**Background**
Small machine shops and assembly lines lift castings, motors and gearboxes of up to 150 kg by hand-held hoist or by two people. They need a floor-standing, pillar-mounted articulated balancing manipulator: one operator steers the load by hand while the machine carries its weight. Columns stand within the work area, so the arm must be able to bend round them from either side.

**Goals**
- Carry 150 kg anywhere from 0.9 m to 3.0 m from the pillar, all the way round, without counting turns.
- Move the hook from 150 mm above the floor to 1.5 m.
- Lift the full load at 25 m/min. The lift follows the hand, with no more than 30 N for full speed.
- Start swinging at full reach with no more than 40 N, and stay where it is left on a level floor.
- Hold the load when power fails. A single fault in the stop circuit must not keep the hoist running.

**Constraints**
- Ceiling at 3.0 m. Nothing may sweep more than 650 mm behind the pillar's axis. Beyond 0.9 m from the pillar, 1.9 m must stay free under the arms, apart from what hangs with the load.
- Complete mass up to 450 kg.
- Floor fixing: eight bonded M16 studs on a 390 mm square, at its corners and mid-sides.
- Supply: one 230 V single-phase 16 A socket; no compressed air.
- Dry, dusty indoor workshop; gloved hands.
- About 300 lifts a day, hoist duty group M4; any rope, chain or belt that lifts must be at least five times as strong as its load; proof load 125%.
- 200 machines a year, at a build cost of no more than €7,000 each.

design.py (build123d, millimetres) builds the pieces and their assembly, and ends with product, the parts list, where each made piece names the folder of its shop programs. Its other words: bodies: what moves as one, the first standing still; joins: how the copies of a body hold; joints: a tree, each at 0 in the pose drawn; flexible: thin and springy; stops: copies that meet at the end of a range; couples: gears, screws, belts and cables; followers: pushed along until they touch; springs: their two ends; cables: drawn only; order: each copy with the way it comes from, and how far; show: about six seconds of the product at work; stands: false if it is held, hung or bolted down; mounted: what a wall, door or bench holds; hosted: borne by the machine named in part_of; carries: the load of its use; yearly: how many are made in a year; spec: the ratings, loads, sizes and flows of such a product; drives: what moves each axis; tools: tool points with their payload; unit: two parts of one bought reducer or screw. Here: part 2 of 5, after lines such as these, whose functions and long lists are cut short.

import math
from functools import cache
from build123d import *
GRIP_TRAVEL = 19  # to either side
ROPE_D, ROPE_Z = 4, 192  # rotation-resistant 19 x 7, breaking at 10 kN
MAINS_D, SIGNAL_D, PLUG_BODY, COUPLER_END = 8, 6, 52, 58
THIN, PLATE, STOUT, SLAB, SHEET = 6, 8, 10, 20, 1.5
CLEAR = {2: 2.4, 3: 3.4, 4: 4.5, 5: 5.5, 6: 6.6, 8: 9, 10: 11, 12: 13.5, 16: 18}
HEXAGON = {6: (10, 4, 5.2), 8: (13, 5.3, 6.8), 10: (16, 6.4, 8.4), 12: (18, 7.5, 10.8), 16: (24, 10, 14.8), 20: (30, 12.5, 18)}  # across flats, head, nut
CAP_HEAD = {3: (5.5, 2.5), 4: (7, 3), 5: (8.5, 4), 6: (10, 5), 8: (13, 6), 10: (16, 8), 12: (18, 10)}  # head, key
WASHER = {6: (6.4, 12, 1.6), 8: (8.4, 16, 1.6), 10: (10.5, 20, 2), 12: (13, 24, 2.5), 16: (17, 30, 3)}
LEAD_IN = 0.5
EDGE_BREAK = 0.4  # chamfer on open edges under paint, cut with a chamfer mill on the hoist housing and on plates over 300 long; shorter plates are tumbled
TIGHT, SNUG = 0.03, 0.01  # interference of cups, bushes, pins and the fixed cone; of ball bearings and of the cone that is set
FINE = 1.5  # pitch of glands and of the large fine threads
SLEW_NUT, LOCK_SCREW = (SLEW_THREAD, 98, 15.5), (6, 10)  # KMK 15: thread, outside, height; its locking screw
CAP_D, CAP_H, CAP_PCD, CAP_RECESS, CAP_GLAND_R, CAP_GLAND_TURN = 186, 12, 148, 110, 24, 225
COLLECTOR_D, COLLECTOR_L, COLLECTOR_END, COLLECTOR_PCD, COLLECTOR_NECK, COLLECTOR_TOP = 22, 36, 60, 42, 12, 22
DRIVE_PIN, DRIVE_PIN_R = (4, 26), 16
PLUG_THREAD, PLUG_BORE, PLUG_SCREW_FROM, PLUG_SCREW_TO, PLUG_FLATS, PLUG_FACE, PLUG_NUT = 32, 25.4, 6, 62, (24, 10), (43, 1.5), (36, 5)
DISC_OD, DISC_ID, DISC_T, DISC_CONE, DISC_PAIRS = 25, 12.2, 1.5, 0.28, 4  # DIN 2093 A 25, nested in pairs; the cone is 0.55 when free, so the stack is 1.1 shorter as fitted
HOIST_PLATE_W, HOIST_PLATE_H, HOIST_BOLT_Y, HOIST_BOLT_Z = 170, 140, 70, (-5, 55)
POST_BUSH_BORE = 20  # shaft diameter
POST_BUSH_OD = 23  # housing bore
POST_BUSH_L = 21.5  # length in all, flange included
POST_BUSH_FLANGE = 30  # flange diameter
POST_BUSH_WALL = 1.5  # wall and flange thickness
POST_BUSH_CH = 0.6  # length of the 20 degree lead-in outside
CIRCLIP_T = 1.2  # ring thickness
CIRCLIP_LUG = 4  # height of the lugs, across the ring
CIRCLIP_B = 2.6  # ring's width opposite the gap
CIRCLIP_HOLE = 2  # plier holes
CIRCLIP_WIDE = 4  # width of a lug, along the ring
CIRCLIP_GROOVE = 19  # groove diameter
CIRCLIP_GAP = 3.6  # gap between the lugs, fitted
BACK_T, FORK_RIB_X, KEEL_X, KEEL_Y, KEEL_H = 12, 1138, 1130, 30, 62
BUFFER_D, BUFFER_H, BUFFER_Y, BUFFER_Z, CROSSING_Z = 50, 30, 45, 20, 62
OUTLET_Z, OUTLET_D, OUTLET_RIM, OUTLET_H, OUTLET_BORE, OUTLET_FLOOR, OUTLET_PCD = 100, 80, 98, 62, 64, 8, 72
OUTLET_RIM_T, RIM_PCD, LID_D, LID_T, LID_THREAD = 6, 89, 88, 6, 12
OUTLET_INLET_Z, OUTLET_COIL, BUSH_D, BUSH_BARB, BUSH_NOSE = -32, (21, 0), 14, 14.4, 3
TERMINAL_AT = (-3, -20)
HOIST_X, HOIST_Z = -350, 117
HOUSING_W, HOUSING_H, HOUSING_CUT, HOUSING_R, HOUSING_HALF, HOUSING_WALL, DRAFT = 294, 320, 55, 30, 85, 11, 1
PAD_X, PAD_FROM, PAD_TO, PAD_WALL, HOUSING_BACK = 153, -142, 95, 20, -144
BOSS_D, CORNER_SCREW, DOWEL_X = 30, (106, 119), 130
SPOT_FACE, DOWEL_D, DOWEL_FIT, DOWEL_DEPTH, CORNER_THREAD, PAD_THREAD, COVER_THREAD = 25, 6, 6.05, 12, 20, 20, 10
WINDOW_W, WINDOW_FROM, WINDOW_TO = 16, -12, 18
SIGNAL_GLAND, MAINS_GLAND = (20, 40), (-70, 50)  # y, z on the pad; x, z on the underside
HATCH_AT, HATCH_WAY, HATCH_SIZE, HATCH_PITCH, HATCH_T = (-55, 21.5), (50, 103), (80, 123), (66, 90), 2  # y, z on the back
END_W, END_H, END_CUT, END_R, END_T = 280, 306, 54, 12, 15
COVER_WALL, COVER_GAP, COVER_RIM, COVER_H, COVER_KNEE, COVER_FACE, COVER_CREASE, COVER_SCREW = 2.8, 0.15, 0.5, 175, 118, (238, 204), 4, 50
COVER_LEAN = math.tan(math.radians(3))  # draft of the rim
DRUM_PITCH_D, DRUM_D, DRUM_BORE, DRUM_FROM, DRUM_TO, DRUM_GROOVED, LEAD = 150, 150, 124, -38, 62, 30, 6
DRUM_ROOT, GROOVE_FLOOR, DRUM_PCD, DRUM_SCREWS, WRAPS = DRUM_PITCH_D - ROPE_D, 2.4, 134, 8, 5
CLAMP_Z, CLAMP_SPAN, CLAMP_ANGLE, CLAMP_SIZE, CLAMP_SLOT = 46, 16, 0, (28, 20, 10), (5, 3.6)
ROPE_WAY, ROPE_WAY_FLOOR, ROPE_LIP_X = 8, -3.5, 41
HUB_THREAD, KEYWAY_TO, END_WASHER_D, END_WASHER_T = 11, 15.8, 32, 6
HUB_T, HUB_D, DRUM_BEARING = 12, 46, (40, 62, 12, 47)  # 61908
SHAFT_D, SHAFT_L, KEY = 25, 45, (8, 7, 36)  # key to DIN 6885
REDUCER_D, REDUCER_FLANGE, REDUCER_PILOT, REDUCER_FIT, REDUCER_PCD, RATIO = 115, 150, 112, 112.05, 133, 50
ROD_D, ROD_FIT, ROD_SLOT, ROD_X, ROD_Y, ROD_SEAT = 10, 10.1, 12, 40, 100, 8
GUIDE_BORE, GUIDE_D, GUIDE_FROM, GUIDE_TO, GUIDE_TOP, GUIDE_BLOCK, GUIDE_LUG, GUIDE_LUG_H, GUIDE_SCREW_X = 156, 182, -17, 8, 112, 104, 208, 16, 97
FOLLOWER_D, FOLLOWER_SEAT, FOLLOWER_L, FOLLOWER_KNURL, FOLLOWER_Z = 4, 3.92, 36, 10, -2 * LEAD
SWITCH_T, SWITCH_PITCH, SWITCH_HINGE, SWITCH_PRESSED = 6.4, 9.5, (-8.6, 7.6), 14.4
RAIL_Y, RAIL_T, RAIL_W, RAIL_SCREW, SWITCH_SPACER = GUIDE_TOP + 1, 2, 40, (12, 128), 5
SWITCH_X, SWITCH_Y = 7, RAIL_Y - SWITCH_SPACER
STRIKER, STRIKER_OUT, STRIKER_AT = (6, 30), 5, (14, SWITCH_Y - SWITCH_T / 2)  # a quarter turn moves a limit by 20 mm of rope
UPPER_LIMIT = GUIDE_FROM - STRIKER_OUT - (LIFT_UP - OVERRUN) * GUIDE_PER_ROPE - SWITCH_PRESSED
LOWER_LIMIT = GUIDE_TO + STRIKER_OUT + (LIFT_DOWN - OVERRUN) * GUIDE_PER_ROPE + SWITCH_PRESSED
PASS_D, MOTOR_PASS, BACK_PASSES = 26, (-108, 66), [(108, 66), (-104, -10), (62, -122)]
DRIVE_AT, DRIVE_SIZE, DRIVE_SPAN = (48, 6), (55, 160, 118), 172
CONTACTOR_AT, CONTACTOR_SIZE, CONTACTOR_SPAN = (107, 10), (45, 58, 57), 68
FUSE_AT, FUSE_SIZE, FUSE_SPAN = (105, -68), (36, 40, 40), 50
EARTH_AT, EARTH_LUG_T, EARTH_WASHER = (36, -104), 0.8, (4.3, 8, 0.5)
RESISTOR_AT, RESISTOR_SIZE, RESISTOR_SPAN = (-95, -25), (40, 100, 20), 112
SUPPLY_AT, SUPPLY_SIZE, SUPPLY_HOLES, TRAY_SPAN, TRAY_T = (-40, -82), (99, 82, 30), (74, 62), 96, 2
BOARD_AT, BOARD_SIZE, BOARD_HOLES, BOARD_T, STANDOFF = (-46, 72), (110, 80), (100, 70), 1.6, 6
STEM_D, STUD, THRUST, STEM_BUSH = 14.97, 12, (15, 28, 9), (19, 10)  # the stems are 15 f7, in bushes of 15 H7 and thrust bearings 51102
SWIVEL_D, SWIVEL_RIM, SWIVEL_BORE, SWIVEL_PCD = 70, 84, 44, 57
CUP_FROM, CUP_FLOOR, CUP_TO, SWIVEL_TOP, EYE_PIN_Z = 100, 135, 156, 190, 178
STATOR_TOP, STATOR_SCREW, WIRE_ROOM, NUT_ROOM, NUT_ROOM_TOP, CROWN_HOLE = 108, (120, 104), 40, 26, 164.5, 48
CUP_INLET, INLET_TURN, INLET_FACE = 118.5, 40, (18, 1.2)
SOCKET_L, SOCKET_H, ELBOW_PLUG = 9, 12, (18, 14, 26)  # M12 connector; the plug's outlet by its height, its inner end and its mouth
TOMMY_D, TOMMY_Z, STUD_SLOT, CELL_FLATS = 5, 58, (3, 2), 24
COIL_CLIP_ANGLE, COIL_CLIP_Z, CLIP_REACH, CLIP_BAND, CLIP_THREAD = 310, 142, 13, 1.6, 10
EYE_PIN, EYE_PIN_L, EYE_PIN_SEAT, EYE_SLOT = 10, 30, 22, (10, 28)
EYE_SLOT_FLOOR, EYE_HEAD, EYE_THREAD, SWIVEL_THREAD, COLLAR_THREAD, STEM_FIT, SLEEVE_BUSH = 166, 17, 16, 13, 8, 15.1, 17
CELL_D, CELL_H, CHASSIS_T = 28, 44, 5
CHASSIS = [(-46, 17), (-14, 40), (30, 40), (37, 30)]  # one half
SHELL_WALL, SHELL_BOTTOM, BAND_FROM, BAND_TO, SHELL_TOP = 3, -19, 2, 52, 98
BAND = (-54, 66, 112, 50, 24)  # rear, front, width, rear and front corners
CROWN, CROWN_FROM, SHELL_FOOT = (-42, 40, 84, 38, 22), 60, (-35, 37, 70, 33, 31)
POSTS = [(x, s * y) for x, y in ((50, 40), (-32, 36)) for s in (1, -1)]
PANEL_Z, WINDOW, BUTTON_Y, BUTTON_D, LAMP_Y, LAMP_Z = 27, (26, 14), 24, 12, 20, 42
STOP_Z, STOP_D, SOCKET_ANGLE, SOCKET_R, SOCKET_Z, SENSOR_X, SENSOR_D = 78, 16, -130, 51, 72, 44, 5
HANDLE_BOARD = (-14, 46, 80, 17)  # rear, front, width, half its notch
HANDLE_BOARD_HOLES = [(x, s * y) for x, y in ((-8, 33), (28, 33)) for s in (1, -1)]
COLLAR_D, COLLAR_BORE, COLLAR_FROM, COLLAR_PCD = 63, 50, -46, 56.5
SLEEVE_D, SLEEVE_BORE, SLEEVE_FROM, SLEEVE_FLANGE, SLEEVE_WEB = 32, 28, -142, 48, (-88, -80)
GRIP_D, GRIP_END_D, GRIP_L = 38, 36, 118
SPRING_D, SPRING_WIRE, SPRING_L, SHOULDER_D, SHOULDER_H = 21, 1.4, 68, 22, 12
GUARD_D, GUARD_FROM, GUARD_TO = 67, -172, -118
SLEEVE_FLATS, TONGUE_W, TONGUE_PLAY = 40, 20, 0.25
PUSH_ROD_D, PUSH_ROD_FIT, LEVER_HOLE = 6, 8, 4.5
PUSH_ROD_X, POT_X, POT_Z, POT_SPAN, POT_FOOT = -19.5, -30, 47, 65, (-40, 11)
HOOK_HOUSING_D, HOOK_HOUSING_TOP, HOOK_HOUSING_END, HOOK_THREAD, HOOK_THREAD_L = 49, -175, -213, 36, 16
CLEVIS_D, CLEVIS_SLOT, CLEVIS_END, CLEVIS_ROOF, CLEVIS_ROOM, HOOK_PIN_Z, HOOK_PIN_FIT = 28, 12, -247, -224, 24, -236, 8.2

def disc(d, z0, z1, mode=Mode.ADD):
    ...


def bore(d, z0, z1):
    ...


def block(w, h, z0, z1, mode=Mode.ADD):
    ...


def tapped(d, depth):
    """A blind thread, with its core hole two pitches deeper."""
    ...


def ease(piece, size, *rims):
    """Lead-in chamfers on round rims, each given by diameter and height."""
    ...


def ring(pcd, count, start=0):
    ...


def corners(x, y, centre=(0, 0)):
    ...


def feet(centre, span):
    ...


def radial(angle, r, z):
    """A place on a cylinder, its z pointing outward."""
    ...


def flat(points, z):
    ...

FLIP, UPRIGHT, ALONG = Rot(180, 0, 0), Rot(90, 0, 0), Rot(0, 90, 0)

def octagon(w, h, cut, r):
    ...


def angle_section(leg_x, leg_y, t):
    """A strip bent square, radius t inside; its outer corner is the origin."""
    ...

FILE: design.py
LID_TOP, COIL_FLOOR = LID_T - OUTLET_H, OUTLET_FLOOR - OUTLET_H


def make_rope_outlet():
    with BuildPart() as outlet:
        disc(OUTLET_RIM, -OUTLET_RIM_T, 0)
        disc(OUTLET_D, LID_TOP, 0)
        bore(OUTLET_BORE, LID_TOP, 0)
        ease(outlet, LEAD_IN, (OUTLET_RIM, -OUTLET_RIM_T), (OUTLET_BORE, LID_TOP))
        with PolarLocations(RIM_PCD / 2, 4, 45):
            bore(CLEAR[4], -OUTLET_RIM_T, 0)
        with Locations(*[p * FLIP for p in flat(ring(OUTLET_PCD, 4, 45), LID_TOP)]):
            tapped(4, LID_THREAD)
        with Locations(radial(180, OUTLET_D / 2, OUTLET_INLET_Z)):
            bore(12, 0, -OUTLET_D / 4)  # M12 x 1.5 gland
    return outlet.part


def make_outlet_lid():
    pilot = OUTLET_BORE - 0.2
    with BuildPart() as lid:
        disc(LID_D, -OUTLET_H, LID_TOP)
        disc(pilot, LID_TOP, COIL_FLOOR)
        bore(BUSH_D, -OUTLET_H, COIL_FLOOR)
        ease(lid, 1, (LID_D, -OUTLET_H))
        ease(lid, EDGE_BREAK, (LID_D, LID_TOP))
        with PolarLocations(OUTLET_PCD / 2, 4, 45):
            bore(CLEAR[4], -OUTLET_H, LID_TOP)
        with Locations(OUTLET_COIL):
            bore(12, -OUTLET_H, COIL_FLOOR)  # M12 x 1.5 gland
        with Locations(TERMINAL_AT):
            bore(3, -OUTLET_H, COIL_FLOOR)  # M3
    return lid.part


def make_rope_bush():
    nose = -OUTLET_FLOOR - BUSH_NOSE
    with BuildPart() as bush:
        disc(BUSH_BARB, nose, -OUTLET_FLOOR - 0.2)  # snaps out under the floor
        disc(BUSH_D - 0.05, nose, 0)
        disc(BUSH_D + 5, 0, 3)
        bore(8, nose, 3)
        ease(bush, 1, (BUSH_BARB, nose), (8, nose))
    return bush.part


# ---- Hoist ----
CORNER_SCREWS, DOWELS = corners(*CORNER_SCREW), [(DOWEL_X, 0), (-DOWEL_X, 0)]
PAD_BOLTS = [(z - HOIST_Z, s * HOIST_BOLT_Y) for z in HOIST_BOLT_Z for s in (1, -1)]
MAINS_SEAT = HOUSING_H / 2 - 3
ON_HATCH = Location(Plane((HOUSING_BACK, *HATCH_AT), x_dir=(0, 1, 0), z_dir=(-1, 0, 0)))
HATCH_SCREWS = corners(HATCH_PITCH[0] / 2, HATCH_PITCH[1] / 2)


def housing_casting(stock=0):
    """The ring as cast, drafted both ways from its middle, with stock on both ends."""
    half, flare = HOUSING_HALF + stock, stock * math.tan(math.radians(DRAFT))
    with BuildSketch() as outside:
        add(octagon(HOUSING_W, HOUSING_H, HOUSING_CUT, HOUSING_R))
        with Locations((PAD_X - 21, (PAD_FROM + PAD_TO) / 2)):
            RectangleRounded(50, PAD_TO - PAD_FROM, 6)
    with BuildSketch(Plane.XY.offset(half)) as room:
        add(octagon(HOUSING_W - 2 * HOUSING_WALL + 2 * flare, HOUSING_H - 2 * HOUSING_WALL + 2 * flare, HOUSING_CUT - 6, 0))
        with Locations(*CORNER_SCREWS, *DOWELS):
            Circle(BOSS_D / 2 - flare, mode=Mode.SUBTRACT)
        fillet(room.vertices(), 5 + flare)
    with BuildPart() as casting:
        extrude(outside.sketch, half, taper=DRAFT)
        extrude(room.sketch, -half, taper=DRAFT, mode=Mode.SUBTRACT)
        mirror(about=Plane.XY)
    return casting.part


def make_hoist_housing():
    with BuildPart() as housing:
        add(housing_casting())
        split(bisect_by=Plane.YZ.offset(PAD_X), keep=Keep.BOTTOM)
        split(bisect_by=Plane.YZ.offset(HOUSING_BACK))
        for side in (Pos(0, 0, HOUSING_HALF), Pos(0, 0, -HOUSING_HALF) * FLIP):
            with Locations(side):
                with Locations(*CORNER_SCREWS):
                    tapped(8, CORNER_THREAD)
                with Locations(*DOWELS):
                    bore(DOWEL_D, 0, -DOWEL_DEPTH)
        with Locations(*[Pos(PAD_X, y, z) * ALONG for y, z in PAD_BOLTS]):
            tapped(10, PAD_THREAD)
        with Locations(Pos(PAD_X, *SIGNAL_GLAND) * ALONG):
            bore(12, 0, -PAD_WALL)  # M12 x 1.5 for the signal socket
        with BuildSketch(Plane.YZ.offset(PAD_X)):
            with Locations((DRUM_PITCH_D / 2, (WINDOW_FROM + WINDOW_TO) / 2)):
                SlotCenterToCenter(WINDOW_TO - WINDOW_FROM, WINDOW_W, rotation=90)  # the rope leaves here
        extrude(amount=-PAD_WALL, mode=Mode.SUBTRACT)
        with Locations(Pos(MAINS_GLAND[0], -MAINS_SEAT, MAINS_GLAND[1]) * UPRIGHT):
            bore(SPOT_FACE, 0, 5)
            bore(16, 0, -12)  # M16 x 1.5 gland
        with BuildSketch(Plane(ON_HATCH)):
            RectangleRounded(*HATCH_WAY, 12)
            with Locations(*HATCH_SCREWS):
                Circle(2)  # M4
        extrude(amount=-HOUSING_WALL, mode=Mode.SUBTRACT)
    return housing.part


def make_hatch():
    """Opens the way to the rope's clamp and to the motor's coupling screw."""
    with BuildPart() as hatch:
        with BuildSketch():
            RectangleRounded(*HATCH_SIZE, 6)
            with Locations(*HATCH_SCREWS):
                Circle(CLEAR[4] / 2, mode=Mode.SUBTRACT)
        extrude(amount=HATCH_T)
    return hatch.part


COVER_SCREWS = [Rot(0, 0, a) * Pos(half, s * COVER_SCREW, END_T / 2) * ALONG for a, half in ((0, END_W / 2), (90, END_H / 2), (180, END_W / 2), (270, END_H / 2)) for s in (1, -1)]
RODS = [(s * ROD_X, ROD_Y) for s in (1, -1)]
RAIL_SCREWS = [(s * RAIL_SCREW[0], RAIL_SCREW[1]) for s in (1, -1)]
UNIT_FEET = feet(DRIVE_AT, DRIVE_SPAN) + feet(CONTACTOR_AT, CONTACTOR_SPAN) + feet(FUSE_AT, FUSE_SPAN)
SUPPLY_SCREWS = corners(SUPPLY_HOLES[0] / 2, SUPPLY_HOLES[1] / 2, SUPPLY_AT)
BOARD_SCREWS = corners(BOARD_HOLES[0] / 2, BOARD_HOLES[1] / 2, BOARD_AT)
TRAY_FEET, SUPPLY_HEAD = feet(SUPPLY_AT, TRAY_SPAN), 6.5
HUB_SEAT, PLATE_SEAT, PLATE_SEAT_L = DRUM_BEARING[0] + SNUG, DRUM_BEARING[1] + 0.03, DRUM_BEARING[2] + 1  # the outer ring floats: the reducer locates the drum


def end_plate():
    """What both ends of the housing share; z = 0 lies on the housing."""
    with BuildPart() as plate:
        extrude(octagon(END_W, END_H, END_CUT, END_R), END_T)
        with Locations(*CORNER_SCREWS, STRIKER_AT):  # the last is the key's way to a limit screw
            bore(CLEAR[8], 0, END_T)
        with Locations(*DOWELS):
            bore(DOWEL_FIT, 0, END_T)
        with Locations(*RODS):
            bore(ROD_FIT, 0, ROD_SEAT)
        with Locations(*COVER_SCREWS):
            tapped(4, COVER_THREAD)
    return plate.part


def make_motor_plate():
    with BuildPart() as plate:
        add(end_plate())
        bore(REDUCER_FIT, 0, END_T)
        ease(plate, LEAD_IN, (REDUCER_FIT, 0))
        with PolarLocations(REDUCER_PCD / 2, 6):
            bore(CLEAR[8], 0, END_T)
        with Locations(MOTOR_PASS):
            bore(PASS_D, 0, END_T)
        with Locations(*RAIL_SCREWS, *feet(RESISTOR_AT, RESISTOR_SPAN)):
            bore(4, 0, END_T)  # M4
    return plate.part


def make_bearing_plate():
    with BuildPart() as plate:
        add(end_plate())
        bore(PLATE_SEAT, 0, PLATE_SEAT_L)
        bore(DRUM_BEARING[1] - 6, 0, END_T)
        ease(plate, LEAD_IN, (PLATE_SEAT, 0))
        with Locations(*BACK_PASSES):
            bore(PASS_D, 0, END_T)
        with Locations(*UNIT_FEET, *TRAY_FEET, EARTH_AT):
            bore(4, 0, END_T)  # M4
        with Locations(*BOARD_SCREWS):
            bore(3, 0, END_T)  # M3
        with Locations(*SUPPLY_SCREWS):
            bore(SUPPLY_HEAD, 0, END_T)  # room for the heads under the tray
    return plate.part


def make_supply_tray():
    with BuildPart() as tray:
        with BuildSketch():
            RectangleRounded(SUPPLY_SIZE[0], TRAY_SPAN + 12, 10)
            with GridLocations(*SUPPLY_HOLES, 2, 2):
                Circle(CLEAR[3] / 2, mode=Mode.SUBTRACT)
            with Locations(*feet((0, 0), TRAY_SPAN)):
                Circle(CLEAR[4] / 2, mode=Mode.SUBTRACT)
        extrude(amount=TRAY_T)
    return tray.part


def cover_form(grow, below=0):
    """The cover's facets, with all edges rounded: grow = 0 is the tool's side."""
    r = END_R + COVER_GAP
    w, h, top, low = END_W / 2 - END_R, END_H / 2 - END_R, COVER_H - COVER_WALL - r, -2 * r - below
    diagonal = (END_W / 2 + END_H / 2 - END_CUT) / math.sqrt(2) - END_R
    face_w, face_h = COVER_FACE[0] / 2, COVER_FACE[1] / 2

    def flank(half, knee, face, crease=0):
        side = [(half + (END_T - low) * COVER_LEAN, low), (half, END_T), (half - knee, COVER_KNEE), (face, top - crease)]
        return [*side, *[(0, top)] * bool(crease), *[(-x, z) for x, z in reversed(side)]]

    with BuildPart() as core:
        for turn, points, mode in ((0, flank(w, 6, face_w - 2, COVER_CREASE), Mode.ADD), (90, flank(h, 7, face_h, 0), Mode.INTERSECT),
                                   (45, flank(diagonal, 7, diagonal - 30), Mode.INTERSECT), (-45, flank(diagonal, 7, diagonal - 30), Mode.INTERSECT)):
            with BuildSketch(Plane.XZ.rotated((0, 0, turn))):
                Polygon(*points, align=None)
            extrude(amount=END_H, both=True, mode=mode)
        offset(amount=r + grow, kind=Kind.ARC)
    return core.part


def make_hoist_cover():
    with BuildPart() as cover:
        add(cover_form(COVER_WALL))
        add(cover_form(0), mode=Mode.SUBTRACT)
        split(bisect_by=Plane.XY.offset(COVER_RIM))
        with Locations(*COVER_SCREWS):
            bore(CLEAR[4], -2, 6)
    return cover.part


def drum_blank(stock=0):
    """The drum before it is grooved, with stock on its crests; their ends are chamfered, so that the groove runs out blunt."""
    crest, plain = DRUM_D + 2 * stock, DRUM_ROOT - 0.2
    with BuildPart() as blank:
        disc(crest, -DRUM_GROOVED, DRUM_GROOVED)
        ease(blank, (crest - plain) / 2, (crest, DRUM_GROOVED), (crest, -DRUM_GROOVED))
        disc(plain, DRUM_FROM, DRUM_TO)
        bore(DRUM_BORE, DRUM_FROM, DRUM_TO)
        ease(blank, LEAD_IN, (DRUM_BORE, DRUM_FROM))
    return blank.part


def make_drum():
    root, high = DRUM_ROOT / 2, ROPE_D / 2 + 0.5
    with BuildPart() as groove:  # one turn, starting at the top
        with BuildLine():
            Helix(LEAD, LEAD, root)
        with BuildSketch(Plane.XZ):
            flank = GROOVE_FLOOR / 2 + high * math.tan(math.radians(30))  # the rope lies on the floor and both flanks
            Polygon((root, -GROOVE_FLOOR / 2), (root + high, -flank), (root + high, flank), (root, GROOVE_FLOOR / 2), align=None)
        sweep(is_frenet=True)
    with BuildPart() as drum:
        add(drum_blank())
        for k in range(-WRAPS - 1, WRAPS + 1):
            add(Pos(0, 0, k * LEAD) * Rot(0, 0, 90) * groove.part, mode=Mode.SUBTRACT)
        with Locations(*[p * FLIP for p in flat(ring(DRUM_PCD, DRUM_SCREWS), DRUM_FROM)]):
            tapped(5, HUB_THREAD)
        with Locations(*[radial(CLAMP_ANGLE, DRUM_ROOT / 2, CLAMP_Z + s * CLAMP_SPAN / 2) for s in (1, -1)]):
            bore(5, 0, -14)  # M5
    return drum.part


HUB_END = -HOUSING_HALF - DRUM_BEARING[2]


def make_drum_hub():
    pilot = DRUM_BORE - 0.06
    with BuildPart() as hub:
        disc(DRUM_ROOT, DRUM_FROM - HUB_T, DRUM_FROM)
        disc(pilot, DRUM_FROM, DRUM_FROM + 3)
        bore(pilot - 12, DRUM_FROM, DRUM_FROM + 3)
        disc(HUB_D, -HOUSING_HALF, DRUM_FROM)
        disc(HUB_SEAT, HUB_END, -HOUSING_HALF)
        bore(SHAFT_D, HUB_END, DRUM_FROM)
        bore(END_WASHER_D + 1, HUB_END, -HOUSING_HALF)
        ease(hub, 0.5, (pilot, DRUM_FROM + 3), (HUB_SEAT, HUB_END), (SHAFT_D, DRUM_FROM))
        with Locations((KEYWAY_TO / 2, 0)):
            block(KEYWAY_TO, KEY[0], -HOUSING_HALF, DRUM_FROM, Mode.SUBTRACT)
        with PolarLocations(DRUM_PCD / 2, DRUM_SCREWS):
            bore(CLEAR[5], DRUM_FROM - HUB_T, DRUM_FROM)
    return hub.part


def make_end_washer():
    with BuildPart() as washer:
        disc(END_WASHER_D, 0, END_WASHER_T)
        bore(WASHER[10][0], 0, END_WASHER_T)
        ease(washer, 0.5, (END_WASHER_D, END_WASHER_T), (WASHER[10][0], END_WASHER_T))
    return washer.part


def make_rope_clamp():
    with BuildPart() as clamp:
        block(*CLAMP_SIZE[:2], 0, CLAMP_SIZE[2])
        block(CLAMP_SLOT[0], CLAMP_SIZE[1], 0, CLAMP_SLOT[1], Mode.SUBTRACT)  # squeezes the rope by 0.4
        with GridLocations(CLAMP_SPAN, 0, 2, 1):
            bore(CLEAR[5], 0, CLAMP_SIZE[2])
    return clamp.part


GUIDE_MID = (GUIDE_FROM + GUIDE_TO) / 2
STRIKERS = [(s * STRIKER_AT[0], STRIKER_AT[1]) for s in (1, -1)]


def guide_half(top):
    with BuildSketch(Plane.XY.offset(GUIDE_FROM)) as outline:
        Circle(GUIDE_D / 2)
        Rectangle(GUIDE_LUG, 2 * GUIDE_LUG_H)
        if top:
            RectangleRounded(GUIDE_BLOCK, 2 * top, 8)
        fillet(outline.vertices().filter_by(lambda v: abs(math.hypot(v.X, v.Y) - GUIDE_D / 2) < 0.01 and abs(v.Y) > 1), 3.5)
        Circle(GUIDE_BORE / 2, mode=Mode.SUBTRACT)
        split(bisect_by=Plane.XZ, keep=Keep.BOTTOM if top else Keep.TOP)
    return outline.sketch


def make_upper_guide():
    with BuildPart() as guide:
        extrude(guide_half(GUIDE_TOP), GUIDE_TO - GUIDE_FROM)
        with BuildSketch(Plane.XY.offset(GUIDE_FROM)):
            with Locations(RODS[0]):
                Circle(ROD_FIT / 2)
            with Locations(RODS[1]):
                SlotOverall(ROD_SLOT, ROD_FIT)  # the acetal grows by 0.3 between the rods when it is warm
        extrude(amount=GUIDE_TO - GUIDE_FROM, mode=Mode.SUBTRACT)
        with Locations((GUIDE_D / 4, (GUIDE_BORE - ROPE_WAY) / 2)):
            block(GUIDE_D / 2, ROPE_WAY, ROPE_WAY_FLOOR, GUIDE_TO, Mode.SUBTRACT)  # the rope's way out
        with Locations((ROPE_LIP_X / 2, GUIDE_BORE / 2 - ROPE_WAY)):
            block(ROPE_LIP_X, 2 * ROPE_WAY, ROPE_WAY_FLOOR, GUIDE_TO, Mode.SUBTRACT)  # the lip under the rope ends blunt
        with Locations(Pos(0, GUIDE_TOP, FOLLOWER_Z) * UPRIGHT):
            bore(FOLLOWER_SEAT, 0, GUIDE_TOP / 2)
        with Locations(*[Pos(s * GUIDE_SCREW_X, 0, GUIDE_MID) * UPRIGHT for s in (1, -1)]):
            bore(5, 0, -GUIDE_LUG_H)  # M5
        with Locations(*STRIKERS):
            bore(STRIKER[0], GUIDE_FROM, GUIDE_TO)  # M6
    return guide.part


def make_lower_guide():
    with BuildPart() as guide:
        extrude(guide_half(0), GUIDE_TO - GUIDE_FROM)
        with Locations(*[Pos(s * GUIDE_SCREW_X, 0, GUIDE_MID) * UPRIGHT for s in (1, -1)]):
            bore(CLEAR[5], 0, GUIDE_LUG_H)
    return guide.part


def make_guide_pin():
    with BuildPart() as pin:
        disc(FOLLOWER_D, 0, FOLLOWER_L)  # knurled at its top
        fillet(pin.edges().sort_by(Axis.Z)[0], 1.6)
    return pin.part


def make_guide_rod():
    half = HOUSING_HALF + ROD_SEAT - 0.5
    with BuildPart() as rod:
        disc(ROD_D, -half, half)
        ease(rod, 0.5, (ROD_D, half), (ROD_D, -half))
    return rod.part


RAIL_HOLES = [Pos(HOUSING_HALF - z, 0, x + s * SWITCH_PITCH / 2) * UPRIGHT for x, z in ((SWITCH_X, UPPER_LIMIT), (-SWITCH_X, LOWER_LIMIT)) for s in (1, -1)]


def make_switch_rail():
    with BuildPart() as rail:
        extrude(angle_section(HOUSING_HALF - UPPER_LIMIT + 8, RAIL_SCREW[1] - RAIL_Y + 7, RAIL_T), RAIL_W / 2, both=True)
        with Locations(*RAIL_HOLES):
            Hole(1)  # M2
        with Locations(*[Pos(0, y - RAIL_Y, x) * ALONG for x, y in RAIL_SCREWS]):
            Hole(CLEAR[4] / 2)
    return rail.part


def make_control_board():
    with BuildPart() as board:
        with BuildSketch():
            Rectangle(*BOARD_SIZE)
            with GridLocations(*BOARD_HOLES, 2, 2):
                Circle(1.6, mode=Mode.SUBTRACT)
        extrude(amount=BOARD_T)
    return board.part


# ---- Handle ----
def make_swivel_cap():
    pilot = SWIVEL_BORE - 0.1
    with BuildPart() as cap:
        disc(SWIVEL_D, CUP_TO, SWIVEL_TOP)
        disc(SWIVEL_RIM, SWIVEL_TOP - 7, SWIVEL_TOP)
        disc(pilot, CUP_TO - 2, CUP_TO)
        bore(NUT_ROOM, CUP_TO - 2, NUT_ROOM_TOP)
        ease(cap, 0.5, (pilot, CUP_TO - 2), (SWIVEL_RIM, SWIVEL_TOP), (SWIVEL_RIM, SWIVEL_TOP - 7))
        with BuildSketch(Plane.XY.offset(SWIVEL_TOP)):
            SlotOverall(EYE_SLOT[1], EYE_SLOT[0], rotation=90)
        extrude(amount=EYE_SLOT_FLOOR - SWIVEL_TOP, mode=Mode.SUBTRACT)
        with PolarLocations(SWIVEL_PCD / 2, 4, 45):
            bore(CLEAR[5], CUP_TO, SWIVEL_TOP)
        with Locations(radial(0, EYE_PIN_SEAT, EYE_PIN_Z)):
            bore(EYE_HEAD, 0, SWIVEL_RIM / 2)
            bore(EYE_PIN + 0.1, 0, -EYE_PIN_L)
            with Locations((0, 0, -EYE_PIN_L)):
                tapped(8, EYE_THREAD)
    return cap.part


ON_COIL_CLIP = radial(COIL_CLIP_ANGLE, SWIVEL_D / 2, COIL_CLIP_Z - CLIP_REACH)
ON_INLET = radial(INLET_TURN, SWIVEL_D / 2 - INLET_FACE[1], CUP_INLET)
ON_COIL_PLUG = ON_INLET * Pos(0, 0, SOCKET_H) * Rot(0, 0, -90)
ON_STATOR_SCREW = radial(STATOR_SCREW[0], SWIVEL_RIM / 2, STATOR_SCREW[1])


def make_swivel_cup():
    under = CUP_FLOOR - STEM_BUSH[1]
    with BuildPart() as cup:
        disc(SWIVEL_D, CUP_FROM, CUP_TO)
        disc(SWIVEL_RIM, CUP_FROM, CUP_FROM + 9)
        bore(SWIVEL_BORE, CUP_FLOOR, CUP_TO)
        bore(SWIVEL_BORE, CUP_FROM, STATOR_TOP)
        bore(WIRE_ROOM, CUP_FROM, under)  # the socket's lead plugs into the slip ring's here
        bore(STEM_BUSH[0], under, CUP_FLOOR)
        ease(cup, 0.5, (SWIVEL_BORE, CUP_TO), (SWIVEL_BORE, CUP_FROM), (SWIVEL_RIM, CUP_FROM), (SWIVEL_RIM, CUP_FROM + 9), (STEM_BUSH[0], CUP_FLOOR))
        with Locations(*flat(ring(SWIVEL_PCD, 4, 45), CUP_TO)):
            tapped(5, SWIVEL_THREAD)
        with Locations(ON_INLET):
            bore(INLET_FACE[0], 0, INLET_FACE[1])
            bore(12, 0, -SWIVEL_D / 4)  # M12 x 1.5 for the coil's socket
        with Locations(ON_STATOR_SCREW):
            bore(5, 0, -SWIVEL_RIM / 4)  # M5, holds the slip ring
        with Locations(ON_COIL_CLIP):
            tapped(4, CLIP_THREAD)
    return cup.part


CELL_TOP, STEM_HEAD = CHASSIS_T + CELL_H, CUP_FLOOR + THRUST[2]
STUD_TOP = NUT_ROOM_TOP - 1


def make_swivel_shaft():
    """Has no head, so that slip ring, shell and cup go on and come off while it stays in the load cell."""
    with BuildPart() as shaft:
        disc(STUD, STEM_HEAD, STUD_TOP)  # M12
        disc(STEM_D, CELL_TOP, STEM_HEAD)
        disc(STUD - 2.6, CELL_TOP - 3, CELL_TOP)  # thread relief
        disc(STUD, CELL_TOP - 16, CELL_TOP - 3)  # M12
        ease(shaft, 1, (STUD, CELL_TOP - 16), (STUD, STUD_TOP))
        ease(shaft, LEAD_IN, (STEM_D, STEM_HEAD))
        block(STUD, STUD_SLOT[0], STUD_TOP - STUD_SLOT[1], STUD_TOP, Mode.SUBTRACT)  # holds it against its nut
        with Locations(radial(0, 0, TOMMY_Z)):
            Hole(TOMMY_D / 2)  # for a tommy bar
    return shaft.part


HOOK_BEARING_Z = HOOK_HOUSING_TOP - STEM_BUSH[1] - THRUST[2]


def make_main_shaft():
    with BuildPart() as shaft:
        disc(STUD, 0, CHASSIS_T + 15)  # M12
        disc(SHOULDER_D, -SHOULDER_H, 0)
        disc(STEM_D, GUARD_FROM, -SHOULDER_H)
        disc(12, GUARD_FROM - 1.35, GUARD_FROM)  # groove for DIN 6799 12
        disc(STEM_D, HOOK_BEARING_Z, GUARD_FROM - 1.35)
        disc(STUD, HOOK_HOUSING_END, HOOK_BEARING_Z)  # M12
        ease(shaft, 1, (STUD, CHASSIS_T + 15), (STUD, HOOK_HOUSING_END))
        with Locations(radial(90, 0, -SHOULDER_H / 2)):
            Hole(TOMMY_D / 2)  # for a tommy bar
    return shaft.part


POT_FEET = [(POT_FOOT[0], s * POT_FOOT[1]) for s in (1, -1)]


def make_chassis():
    with BuildPart() as chassis:
        with BuildSketch() as outline:
            Polygon(*CHASSIS, *[(x, -y) for x, y in reversed(CHASSIS)], align=None)
            fillet(outline.vertices(), 3)
            Circle(6.1, mode=Mode.SUBTRACT)
            with Locations((PUSH_ROD_X, 0)):
                Circle(PUSH_ROD_FIT / 2, mode=Mode.SUBTRACT)
            with PolarLocations(COLLAR_PCD / 2, 4, 45):
                Circle(CLEAR[3] / 2, mode=Mode.SUBTRACT)
            with Locations(*HANDLE_BOARD_HOLES, *POT_FEET):
                Circle(1.5, mode=Mode.SUBTRACT)  # M3
        extrude(amount=CHASSIS_T)
    return chassis.part


def shell_section(section, z, inset=0):
    rear, front, width, rear_r, front_r = section
    with BuildSketch(Plane.XY.offset(z)) as outline:
        with Locations(((rear + front) / 2, 0)):
            Rectangle(front - rear - 2 * inset, width - 2 * inset)
        back, face = outline.vertices().group_by(Axis.X)
        fillet(back, rear_r - inset)
        fillet(outline.vertices().group_by(Axis.X)[-1], front_r - inset)
    return outline.sketch


def shell_body(rows, inset=0):
    with BuildPart() as body:
        loft([shell_section(section, z, inset + extra) for section, z, extra in rows], ruled=True)
    return body.part


def post_webs(z):
    with BuildSketch(Plane.XY.offset(z)) as webs:
        for x, y in POSTS:
            SlotArc(Edge.make_line((x, y), (1.4 * x, 1.4 * y)), 9)
    return webs.sketch


def make_lower_shell():
    rows = [(SHELL_FOOT, SHELL_BOTTOM, 0), (BAND, BAND_FROM - 5, 2), (BAND, BAND_FROM, 2)]
    with BuildPart() as shell:
        add(shell_body(rows))
        add(shell_body([(SHELL_FOOT, SHELL_BOTTOM + 3, 0), (BAND, BAND_FROM - 3, 2), (BAND, BAND_FROM + 1, 2)], SHELL_WALL), mode=Mode.SUBTRACT)
        extrude(post_webs(BAND_FROM), SHELL_BOTTOM)
        with Locations((SENSOR_X, 0)):
            disc(12, SHELL_BOTTOM, -4)
        add(shell_body(rows), mode=Mode.INTERSECT)
        disc(COLLAR_D + 2, SHELL_BOTTOM, 0)
        bore(COLLAR_BORE, SHELL_BOTTOM, 0)
        with BuildSketch():  # two tongues run on the sleeve's flats and take the hand's twist
            Circle(COLLAR_BORE / 2 - TONGUE_PLAY)
            Rectangle(TONGUE_W, COLLAR_BORE, mode=Mode.INTERSECT)
        extrude(amount=COLLAR_FROM + 3)
        block(TONGUE_W, COLLAR_BORE + 2, SHELL_BOTTOM, 0)
        block(TONGUE_W, SLEEVE_FLATS + 2 * TONGUE_PLAY, COLLAR_FROM, 0, Mode.SUBTRACT)
        with PolarLocations(COLLAR_PCD / 2, 4, 45):
            bore(CLEAR[3], SHELL_BOTTOM, 0)
        with Locations(*POSTS):
            bore(CLEAR[3], SHELL_BOTTOM, BAND_FROM)
            bore(6.2, SHELL_BOTTOM, BAND_FROM - 3)
        with Locations((SENSOR_X, 0)):
            bore(SENSOR_D + 0.2, SHELL_BOTTOM, 0)
    return shell.part


def on_panel(y, z):
    return Pos(BAND[1], y, z) * ALONG


BUTTONS, LAMPS = [on_panel(s * BUTTON_Y, PANEL_Z) for s in (1, -1)], [on_panel(s * LAMP_Y, LAMP_Z) for s in (1, -1)]


def make_handle_band():
    rows = [(BAND, BAND_FROM, 2), (BAND, BAND_FROM + 5, 0), (BAND, BAND_TO - 5, 0), (BAND, BAND_TO, 2)]
    with BuildPart() as band:
        add(shell_body(rows))
        add(shell_body(rows, SHELL_WALL), mode=Mode.SUBTRACT)
        extrude(post_webs(BAND_FROM), BAND_TO - BAND_FROM)
        add(shell_body(rows), mode=Mode.INTERSECT)
        with Locations(*POSTS):
            bore(CLEAR[3] + 0.2, BAND_FROM, BAND_TO)
        with Locations(on_panel(0, PANEL_Z)):
            block(WINDOW[1], WINDOW[0], -SHELL_WALL, 0, Mode.SUBTRACT)
        with Locations(*BUTTONS):
            bore(BUTTON_D + 0.2, -SHELL_WALL, 0)
        with Locations(*LAMPS):
            bore(3.1, -SHELL_WALL, 0)
    return band.part


STOP_SLOPE = math.atan2(BAND[1] - 2 - CROWN[1], SHELL_TOP - CROWN_FROM)
ON_STOP = Pos(BAND[1] - 2 - (STOP_Z - CROWN_FROM) * math.tan(STOP_SLOPE), 0, STOP_Z) * Rot(0, 90 - math.degrees(STOP_SLOPE), 0)
STOP_PANEL = SHELL_WALL * math.cos(STOP_SLOPE)
ON_SOCKET, SOCKET_BOSS = radial(SOCKET_ANGLE, SOCKET_R + 4, SOCKET_Z), 11

def make_upper_shell():
    rows = [(BAND, BAND_TO, 2), (BAND, CROWN_FROM, 2), (CROWN, SHELL_TOP, 0)]
    with BuildPart() as shell:
        add(shell_body(rows))
        add(shell_body(rows, SHELL_WALL), mode=Mode.SUBTRACT)
        extrude(shell_section(CROWN, SHELL_TOP, 1), -SHELL_WALL)
        extrude(post_webs(BAND_TO), 11)
        add(shell_body(rows), mode=Mode.INTERSECT)
        with Locations(ON_SOCKET):
            disc(22, -SOCKET_BOSS, 0)
            bore(12.2, -16, 0)
        bore(CROWN_HOLE, SHELL_TOP - SHELL_WALL, SHELL_TOP)  # passes over the slip ring
        with Locations(*POSTS):
            bore(4, BAND_TO, BAND_TO + 8)
        with Locations(ON_STOP):
            bore(STOP_D + 0.2, -5, 0)
    return shell.part


def make_handle_board():
    rear, front, width, notch = HANDLE_BOARD
    with BuildPart() as board:
        with BuildSketch() as outline:
            with Locations((rear, 0)):
                Rectangle(front - rear, width, align=(Align.MIN, Align.CENTER))
            chamfer(outline.vertices().group_by(Axis.X)[-1], 8)
            SlotArc(Edge.make_line((2 * rear, 0), (0, 0)), 2 * notch, mode=Mode.SUBTRACT)
            with Locations(*HANDLE_BOARD_HOLES):
                Circle(1.6, mode=Mode.SUBTRACT)
        extrude(amount=BOARD_T)
    return board.part


def make_pot_bracket():
    rise, wide = POT_Z - CHASSIS_T, 2 * POT_FOOT[1] + 10
    with BuildPart() as bracket:
        extrude(angle_section(16, rise + POT_SPAN / 2 + 4, SHEET), wide / 2, both=True)
        with Locations(*[Pos(POT_X + SHEET - x, 0, y) * UPRIGHT for x, y in POT_FEET]):
            Hole(CLEAR[3] / 2)
        with BuildSketch(Plane.YZ):
            with Locations((rise, 0)):
                SlotOverall(53, 2.4)
                with GridLocations(POT_SPAN, 0, 2, 1):
                    Circle(CLEAR[3] / 2)
        extrude(amount=SHEET, mode=Mode.SUBTRACT)
    return bracket.part


def make_push_rod():
    with BuildPart() as rod:
        disc(PUSH_ROD_D, SHELL_BOTTOM, POT_Z + 5)
        disc(3, SHELL_BOTTOM - 1.5, SHELL_BOTTOM)  # thread relief
        disc(4, SHELL_BOTTOM - 5, SHELL_BOTTOM - 1.5)  # M4
        ease(rod, 0.4, (4, SHELL_BOTTOM - 5), (PUSH_ROD_D, POT_Z + 5))
        with Locations(radial(0, 0, POT_Z)):
            Hole(LEVER_HOLE / 2)
    return rod.part


def make_grip_collar():
    with BuildPart() as collar:
        disc(COLLAR_D, COLLAR_FROM, SHELL_BOTTOM)
        bore(COLLAR_BORE, COLLAR_FROM + 2.5, SHELL_BOTTOM)
        bore(GRIP_D + 2, COLLAR_FROM, SHELL_BOTTOM)
        ease(collar, 5, (COLLAR_D, COLLAR_FROM))
        with Locations(*flat(ring(COLLAR_PCD, 4, 45), SHELL_BOTTOM)):
            tapped(3, COLLAR_THREAD)
    return collar.part


def make_grip_sleeve():
    with BuildPart() as sleeve:
        disc(SLEEVE_D, SLEEVE_FROM, SHELL_BOTTOM)
        disc(SLEEVE_FLANGE, SHELL_BOTTOM - 5, SHELL_BOTTOM)
        block(SLEEVE_FLANGE + 2, SLEEVE_FLATS, SLEEVE_FROM, SHELL_BOTTOM, Mode.INTERSECT)
        bore(SLEEVE_BORE, SLEEVE_FROM, SLEEVE_WEB[0])
        bore(SLEEVE_BORE, SLEEVE_WEB[1], SHELL_BOTTOM)
        bore(SLEEVE_BUSH, *SLEEVE_WEB)
        ease(sleeve, 0.4, (SLEEVE_D, SLEEVE_FROM), (SLEEVE_BORE, SLEEVE_FROM))
        with Locations((PUSH_ROD_X, 0)):
            bore(4, SHELL_BOTTOM - 5, SHELL_BOTTOM)  # M4
    return sleeve.part


def make_grip():
    with BuildPart() as grip:
        with BuildSketch(Plane.XZ):
            with BuildLine():
                ThreePointArc((GRIP_END_D / 2, 0), (GRIP_D / 2, GRIP_L / 2), (GRIP_END_D / 2, GRIP_L))
                Polyline((GRIP_END_D / 2, GRIP_L), (SLEEVE_D / 2 + 0.05, GRIP_L), (SLEEVE_D / 2 + 0.05, 0), (GRIP_END_D / 2, 0))
            make_face()
        revolve(axis=Axis.Z)
    return grip.part


def make_grip_spring():
    with BuildPart() as spring:
        disc(SPRING_D, 0, SPRING_L)
        bore(SPRING_D - 2 * SPRING_WIRE, 0, SPRING_L)
    return spring.part


def make_hand_guard():
    stop, spigot = SLEEVE_FROM - GRIP_TRAVEL, SLEEVE_BORE - 0.2
    with BuildPart() as guard:
        with BuildSketch(Plane.XZ):
            Polygon((0, GUARD_FROM), (GUARD_D / 2 - 8, GUARD_FROM), (GUARD_D / 2, GUARD_FROM + 2), (GUARD_D / 2, GUARD_FROM + 7), (GRIP_D / 2, stop), (0, stop), align=None)
        revolve(axis=Axis.Z)
        disc(spigot, stop, GUARD_TO)
        bore(SPRING_D + 1.5, SLEEVE_WEB[0] - SPRING_L, GUARD_TO)
        bore(STEM_FIT, GUARD_FROM, GUARD_TO)
        ease(guard, 0.5, (spigot, GUARD_TO))
    return guard.part


def make_hook_housing():
    roof = HOOK_HOUSING_TOP - STEM_BUSH[1]
    with BuildPart() as housing:
        disc(HOOK_HOUSING_D, HOOK_HOUSING_END, HOOK_HOUSING_TOP)
        bore(STEM_BUSH[0], roof, HOOK_HOUSING_TOP)
        bore(HOOK_THREAD - FINE, HOOK_HOUSING_END, roof)
        bore(HOOK_THREAD, HOOK_HOUSING_END, HOOK_HOUSING_END + HOOK_THREAD_L)  # M36 x 1.5
        ease(housing, 1, (HOOK_HOUSING_D, HOOK_HOUSING_TOP), (HOOK_HOUSING_D, HOOK_HOUSING_END))
    return housing.part


def make_hook_clevis():
    end = HOOK_HOUSING_END
    with BuildPart() as clevis:
        disc(HOOK_THREAD, end + 3, end + 13)  # M36 x 1.5
        disc(HOOK_THREAD - 2.4, end, end + 3)  # thread relief
        disc(HOOK_HOUSING_D - 4, end - 6, end)
        disc(CLEVIS_D, CLEVIS_END, end)
        bore(CLEVIS_ROOM, end - 1, end + 13)
        ease(clevis, 1, (HOOK_THREAD, end + 13), (CLEVIS_D, CLEVIS_END), (HOOK_HOUSING_D - 4, end - 6))
        block(CLEVIS_D, CLEVIS_SLOT, CLEVIS_END, CLEVIS_ROOF, Mode.SUBTRACT)
        with Locations(radial(90, 0, HOOK_PIN_Z)):
            Hole(HOOK_PIN_FIT / 2)
    return clevis.part


# ---- Standard parts ----
def hexagon(af, z0, z1):
    with BuildSketch(Plane.XY.offset(z0)) as section:
        RegularPolygon(af / 2, 6, major_radius=False)
    return section.sketch


@cache
def make_hex_bolt(d, length):
    af, head, _ = HEXAGON[d]
    with BuildPart() as bolt:
        extrude(hexagon(af, 0, head), head)
        disc(d, -length, 0)
        ease(bolt, 0.6, (d, -length))
    return bolt.part


@cache
def make_nut(d, height=0, insert=0):
    af, _, full = HEXAGON[d]
    with BuildPart() as nut:
        extrude(hexagon(af, 0, full), height or full)
        if insert:
            disc(af - 1, full, full + insert)
        bore(d, 0, full + insert)
    return nut.part


@cache
def make_ring(inside, outside, height):
    """Washers, bushes and plain spacers."""
    with BuildPart() as part:
        disc(outside, 0, height)
        bore(inside, 0, height)
    return part.part


@cache
def make_cap_screw(d, length):
    head, key = CAP_HEAD[d]
    with BuildPart() as screw:
        disc(head, 0, d)
        disc(d, -length, 0)
        ease(screw, d / 10, (head, d), (d, -length))
        extrude(hexagon(key, d / 2, d), d / 2, mode=Mode.SUBTRACT)
    return screw.part


@cache
def make_round_screw(d, length, head, height):
    """Button and pan heads."""
    with BuildPart() as screw:
        disc(head, 0, height)
        fillet(screw.edges().sort_by(Axis.Z)[-1], 0.7 * height)
        disc(d, -length, 0)
        extrude(hexagon(0.6 * d, height / 3, height), height, mode=Mode.SUBTRACT)
    return screw.part


@cache
def make_countersunk_screw(d, length):
    with BuildPart() as screw:
        Cone(d / 2, 1.12 * d, 0.62 * d, align=(Align.CENTER, Align.CENTER, Align.MAX))
        disc(d, -length, 0)
        extrude(hexagon(CAP_HEAD[d][1] - 1, -d / 2, 0), d / 2, mode=Mode.SUBTRACT)
    return screw.part


@cache
def make_set_screw(d, length):
    with BuildPart() as screw:
        disc(d, -length, 0)
        ease(screw, d / 8, (d, -length))
        extrude(hexagon(d / 2, -d / 2, 0), d / 2, mode=Mode.SUBTRACT)
    return screw.part


@cache
def make_pin(d, length):
    with BuildPart() as pin:
        disc(d, 0, length)
        ease(pin, d / 12, (d, 0), (d, length))
    return pin.part


@cache
def make_insert():
    with BuildPart() as insert:
        disc(4, -6, 0)
        bore(3, -6, 0)
    return insert.part


def make_e_clip():
    with BuildPart() as clip:
        disc(23, 0, 1.3)
        bore(12, 0, 1.3)
        with Locations((8, 0)):
            block(16, 10.4, 0, 1.3, Mode.SUBTRACT)
    return clip.part


def make_shoulder_screw(d, length, thread):
    """ISO 7379."""
    head, high, key, reach = {8: (13, 5.5, 4, 11), 10: (16, 7, 5, 13), 12: (18, 9, 6, 16)}[d]
    with BuildPart() as screw:
        disc(head, 0, high)
        disc(d, -length, 0)
        disc(thread, -length - reach, 0)
        extrude(hexagon(key, high - 4, high), 4, mode=Mode.SUBTRACT)
    return screw.part


def make_key(size=KEY):
    wide, high, length = size
    with BuildPart() as key:
        with BuildSketch():
            SlotOverall(length, wide)
        extrude(amount=high)
    return key.part


def on_lock_screw(size):
    return radial(90, size[0] / 2 + LOCK_SCREW[1], size[2] / 2)


def make_lock_nut(size):
    inside, outside, height = size
    with BuildPart() as nut:
        disc(outside, 0, height)
        bore(inside, 0, height)
        ease(nut, 3, (outside, 0))
        with PolarLocations(outside / 2, 4, 45):
            block(6, 7, 0, height, Mode.SUBTRACT)
        with Locations(on_lock_screw(size)):
            bore(LOCK_SCREW[0], -LOCK_SCREW[1] - 1, 3)
    return nut.part


def make_friction_nut():
    across, high = PLUG_NUT
    with BuildPart() as nut:
        extrude(hexagon(across, 0, high), high)
        bore(PLUG_THREAD, 0, high)
    return nut.part


def make_disc_spring():
    """As fitted."""
    with BuildPart() as spring:
        with BuildSketch(Plane.XZ):
            Polygon((DISC_OD / 2, 0), (DISC_OD / 2, DISC_T), (DISC_ID / 2, DISC_T + DISC_CONE), (DISC_ID / 2, DISC_CONE), align=None)
        revolve(axis=Axis.Z)
    return spring.part


@cache
def make_gland(d, cable):
    with BuildPart() as gland:
        disc(d, -8, 0)
        extrude(hexagon(d + 3, 0, 3.5), 3.5)
        disc(d - 1, 0, 6)
        disc(d + 5, 5.5, 13 + 0.75 * d)
        fillet(gland.edges().sort_by(Axis.Z)[-1], 3)
        bore(cable, -8, 30)
    return gland.part


def raceway(size, z):
    """Radius of a taper bearing's cup at height z above its back."""
    return size[1] / 2 - 0.42 * size[5] - (size[4] - z) * math.tan(math.radians(15)) + 1.5


@cache
def make_taper_cup(size):
    with BuildPart() as cup:
        disc(size[1], 0, size[4])
        fillet(cup.edges().sort_by(Axis.Z)[0], 1.5)
        Cone(raceway(size, 0), raceway(size, size[4]), size[4], align=(Align.CENTER, Align.CENTER, Align.MIN), mode=Mode.SUBTRACT)
    return cup.part


@cache
def make_taper_cone(size):
    inside, _, width, cone_w, cup_w, roller, count = size
    mid, long, tilt = cup_w / 2 + 2, 0.7 * cup_w, math.cos(math.radians(15))
    low, high = (raceway(size, z) - 0.9 * roller / tilt for z in (width - cone_w + 1, width - 4))
    with BuildPart() as cone:
        with BuildSketch(Plane.XZ):
            Polygon((inside / 2, width - cone_w), (low, width - cone_w), (high, width - 4), (high + 3, width - 4), (high + 3, width), (inside / 2 + 1.5, width), (inside / 2, width - 1.5), align=None)
        revolve(axis=Axis.Z)
        with PolarLocations(raceway(size, mid) - (roller / 2 + 0.03) / tilt, count):
            with Locations((0, 0, mid)):
                Cylinder(roller / 2, long, rotation=(0, 15, 0))
    return cone.part


@cache
def make_ball_ring(size, outer, balls=True):
    with BuildPart() as race:
        disc(size[1] if outer else size[3] - 0.04, 0, size[2])
        bore(size[3] if outer else size[0], 0, size[2])
        ease(race, 0.3, *[(size[1] if outer else size[0], z) for z in (0, size[2])])
        if balls:
            with Locations((0, 0, size[2] / 2)):
                Torus(size[3] / 2, size[2] / 5 + 0.02 * outer, mode=Mode.SUBTRACT if outer else Mode.ADD)
    return race.part


@cache
def make_thrust_half(turning):
    """51102: the housing washer, or the shaft washer with the caged balls."""
    inside, outside, height = THRUST
    with BuildPart() as half:
        if turning:
            disc(outside - 0.2, height - 2.5, height)
            disc(outside - 1, height / 2 - 0.8, height / 2 + 0.8)
            bore(inside, 0, height)
            bore(inside + 1.5, 0, height - 2.5)
            with Locations((0, 0, height / 2 + 0.2)):
                Torus((inside + outside) / 4, 2.2)
        else:
            disc(outside, 0, 2.5)
            bore(inside + 1, 0, 2.5)
    return half.part


@cache
def make_lip_seal(size):
    r, room, w = size[0] / 2, (size[1] - size[0]) / 2, size[2]
    rim = [(0.93, 0), (1, 0.1), (1, 0.9), (0.93, 1), (0.76, 1), (0.72, 0.28)]
    lip = [(0.3, 0.28), (0.36, 0.8), (0.23, 0.95), (0, 0.72), (0.2, 0.28), (0.22, 0)]
    with BuildPart() as seal:
        with BuildSketch(Plane.XZ):
            Polygon(*[(r + a * room, b * w) for a, b in rim], *[(r + a * w, b * w) for a, b in lip], align=None)
        revolve(axis=Axis.Z)
    return seal.part


# ---- Units as sold ----

def make_collector_stator():
    with BuildPart() as stator:
        disc(COLLECTOR_D, -COLLECTOR_L, 3)
        disc(COLLECTOR_D - 6, -COLLECTOR_END, 0)  # screw terminals
        with BuildSketch():
            with PolarLocations(COLLECTOR_PCD / 4, 3):
                SlotCenterToCenter(COLLECTOR_PCD / 2, 9)
        extrude(amount=3)
        bore(COLLECTOR_NECK + 0.1, 6 - COLLECTOR_L, 3)
        bore(COLLECTOR_D - 4, 6 - COLLECTOR_L, -2.9)
        with PolarLocations(COLLECTOR_PCD / 2, 3):
            bore(CLEAR[4], 0, 3)
    return stator.part


def make_collector_rotor():
    with BuildPart() as rotor:
        disc(COLLECTOR_NECK, 6 - COLLECTOR_L, COLLECTOR_TOP)
        disc(COLLECTOR_D - 4.1, 6 - COLLECTOR_L, -3)  # the rings
        with Locations((DRIVE_PIN_R - 6, 0)):
            block(20, 10, COLLECTOR_TOP - 3, COLLECTOR_TOP)  # driving fork
        with Locations((DRIVE_PIN_R + 1, 0)):
            block(8, DRIVE_PIN[0] + 0.2, COLLECTOR_TOP - 3, COLLECTOR_TOP, Mode.SUBTRACT)
    return rotor.part


def make_cap_gland():
    with BuildPart() as gland:
        disc(16, -8, 0)
        extrude(hexagon(19, 0, 3.5), 3.5)
        with BuildSketch(Plane.XY.offset(3.5)):
            Circle(7.5)
            Circle(MAINS_D / 2, mode=Mode.SUBTRACT)
        revolve(axis=Axis((CAP_GLAND_R, 0, 3.5), (0, 1, 0)), revolution_arc=90)
        bore(MAINS_D, -8, 3.5)
        with Locations(Pos(CAP_GLAND_R, 0, 3.5 + CAP_GLAND_R) * ALONG):
            disc(21, 0, 18)
            bore(MAINS_D, 0, 18)
    return gland.part


def make_signal_socket():
    with BuildPart() as socket:
        disc(12, -SOCKET_L, 0)
        extrude(hexagon(15, 0, 3.5), 3.5)
        disc(14.5, 0, SOCKET_H)
        bore(12, SOCKET_H - 8, SOCKET_H)
    return socket.part


def make_signal_plug():
    high, inner, mouth = ELBOW_PLUG
    with BuildPart() as plug:
        disc(12, -6, 0)
        disc(15, 0, 9)  # coupling screw
        disc(14, 0, high + 7)
        with Locations(Pos(0, 0, high) * ALONG):
            disc(12, 0, mouth)
            bore(SIGNAL_D, inner, mouth)
    return plug.part


def make_grommet(hole, inside, panel):
    with BuildPart() as grommet:
        disc(hole, 0, panel)
        disc(hole + 2.5, -2, 0)
        disc(hole + 6, panel, panel + 2)
        bore(inside, -2, panel + 2)
    return grommet.part


def make_earth_lug():
    with BuildPart() as lug:
        disc(8.5, 0, EARTH_LUG_T)
        with Locations((4, 0)):
            block(8, 3.4, 0, EARTH_LUG_T)
        bore(4.3, 0, EARTH_LUG_T)
        with Locations(Pos(0, 0, 2.02) * ALONG):
            disc(4, 7, 12)
    return lug.part


def make_buffer():
    with BuildPart() as buffer:
        disc(BUFFER_D, 0, BUFFER_H)
        disc(10, -BACK_T, 0)
    return buffer.part


def make_cable_clip(screw, width):
    with BuildPart() as clip:
        with Locations((0, (screw - CLIP_REACH) / 2)):
            block(width, screw + CLIP_REACH, 0, CLIP_BAND)
        with Locations(Pos(0, -CLIP_REACH, SIGNAL_D / 2 + CLIP_BAND) * ALONG):
            disc(SIGNAL_D + 2 * CLIP_BAND - 0.1, -width / 2, width / 2)
            bore(SIGNAL_D, -width / 2, width / 2)
        bore(screw + 0.4, 0, CLIP_BAND)
    return clip.part


def make_post_bush():
    lead = POST_BUSH_CH * math.tan(math.radians(20))
    with BuildPart() as bush:
        with Locations((0, 0, POST_BUSH_WALL - POST_BUSH_L)):
            Cylinder(POST_BUSH_OD / 2, POST_BUSH_L, align=(Align.CENTER, Align.CENTER, Align.MIN))
        chamfer(bush.edges().filter_by(GeomType.CIRCLE).sort_by(Axis.Z)[0], POST_BUSH_CH, lead, reference=bush.faces().filter_by(GeomType.CYLINDER)[0])
        Cylinder(POST_BUSH_FLANGE / 2, POST_BUSH_WALL, align=(Align.CENTER, Align.CENTER, Align.MIN))
        Cylinder(POST_BUSH_BORE / 2, 3 * POST_BUSH_L, mode=Mode.SUBTRACT)
        fillet(bush.edges().filter_by(GeomType.CIRCLE).group_by(Axis.Z)[-1].sort_by(SortBy.RADIUS)[0], 0.9 * POST_BUSH_WALL)  # the bend
        with Locations((0, -POST_BUSH_FLANGE / 2, 0)):
            Box(0.1 + 0.008 * POST_BUSH_OD, POST_BUSH_FLANGE, 3 * POST_BUSH_L, mode=Mode.SUBTRACT)  # the joint
    return bush.part


def make_circlip():
    inner = CIRCLIP_GROOVE / 2  # it sits on the groove's floor
    across = CIRCLIP_GAP / 2 + CIRCLIP_WIDE / 2  # from the middle to a plier hole
    with BuildPart() as clip:
        with BuildSketch() as outline:
            with Locations((0, 0.2 * CIRCLIP_B)):
                Circle(inner + 0.8 * CIRCLIP_B)  # off centre: the ring thins towards its lugs
            with Locations((-across, -0.6 * inner), (across, -0.6 * inner)):
                Rectangle(CIRCLIP_WIDE, inner + CIRCLIP_LUG, align=(Align.CENTER, Align.MAX))
            Circle(inner + CIRCLIP_LUG, mode=Mode.INTERSECT)
            Circle(inner, mode=Mode.SUBTRACT)
            Rectangle(CIRCLIP_GAP, inner + 2 * CIRCLIP_LUG, align=(Align.CENTER, Align.MAX), mode=Mode.SUBTRACT)
            fillet(outline.vertices(), 0.15 * CIRCLIP_B)
            down = math.sqrt((inner + CIRCLIP_LUG - CIRCLIP_HOLE) ** 2 - across**2)
            with Locations((-across, -down), (across, -down)):
                Circle(CIRCLIP_HOLE / 2, mode=Mode.SUBTRACT)  # for the pliers
        extrude(amount=CIRCLIP_T)
    return clip.part
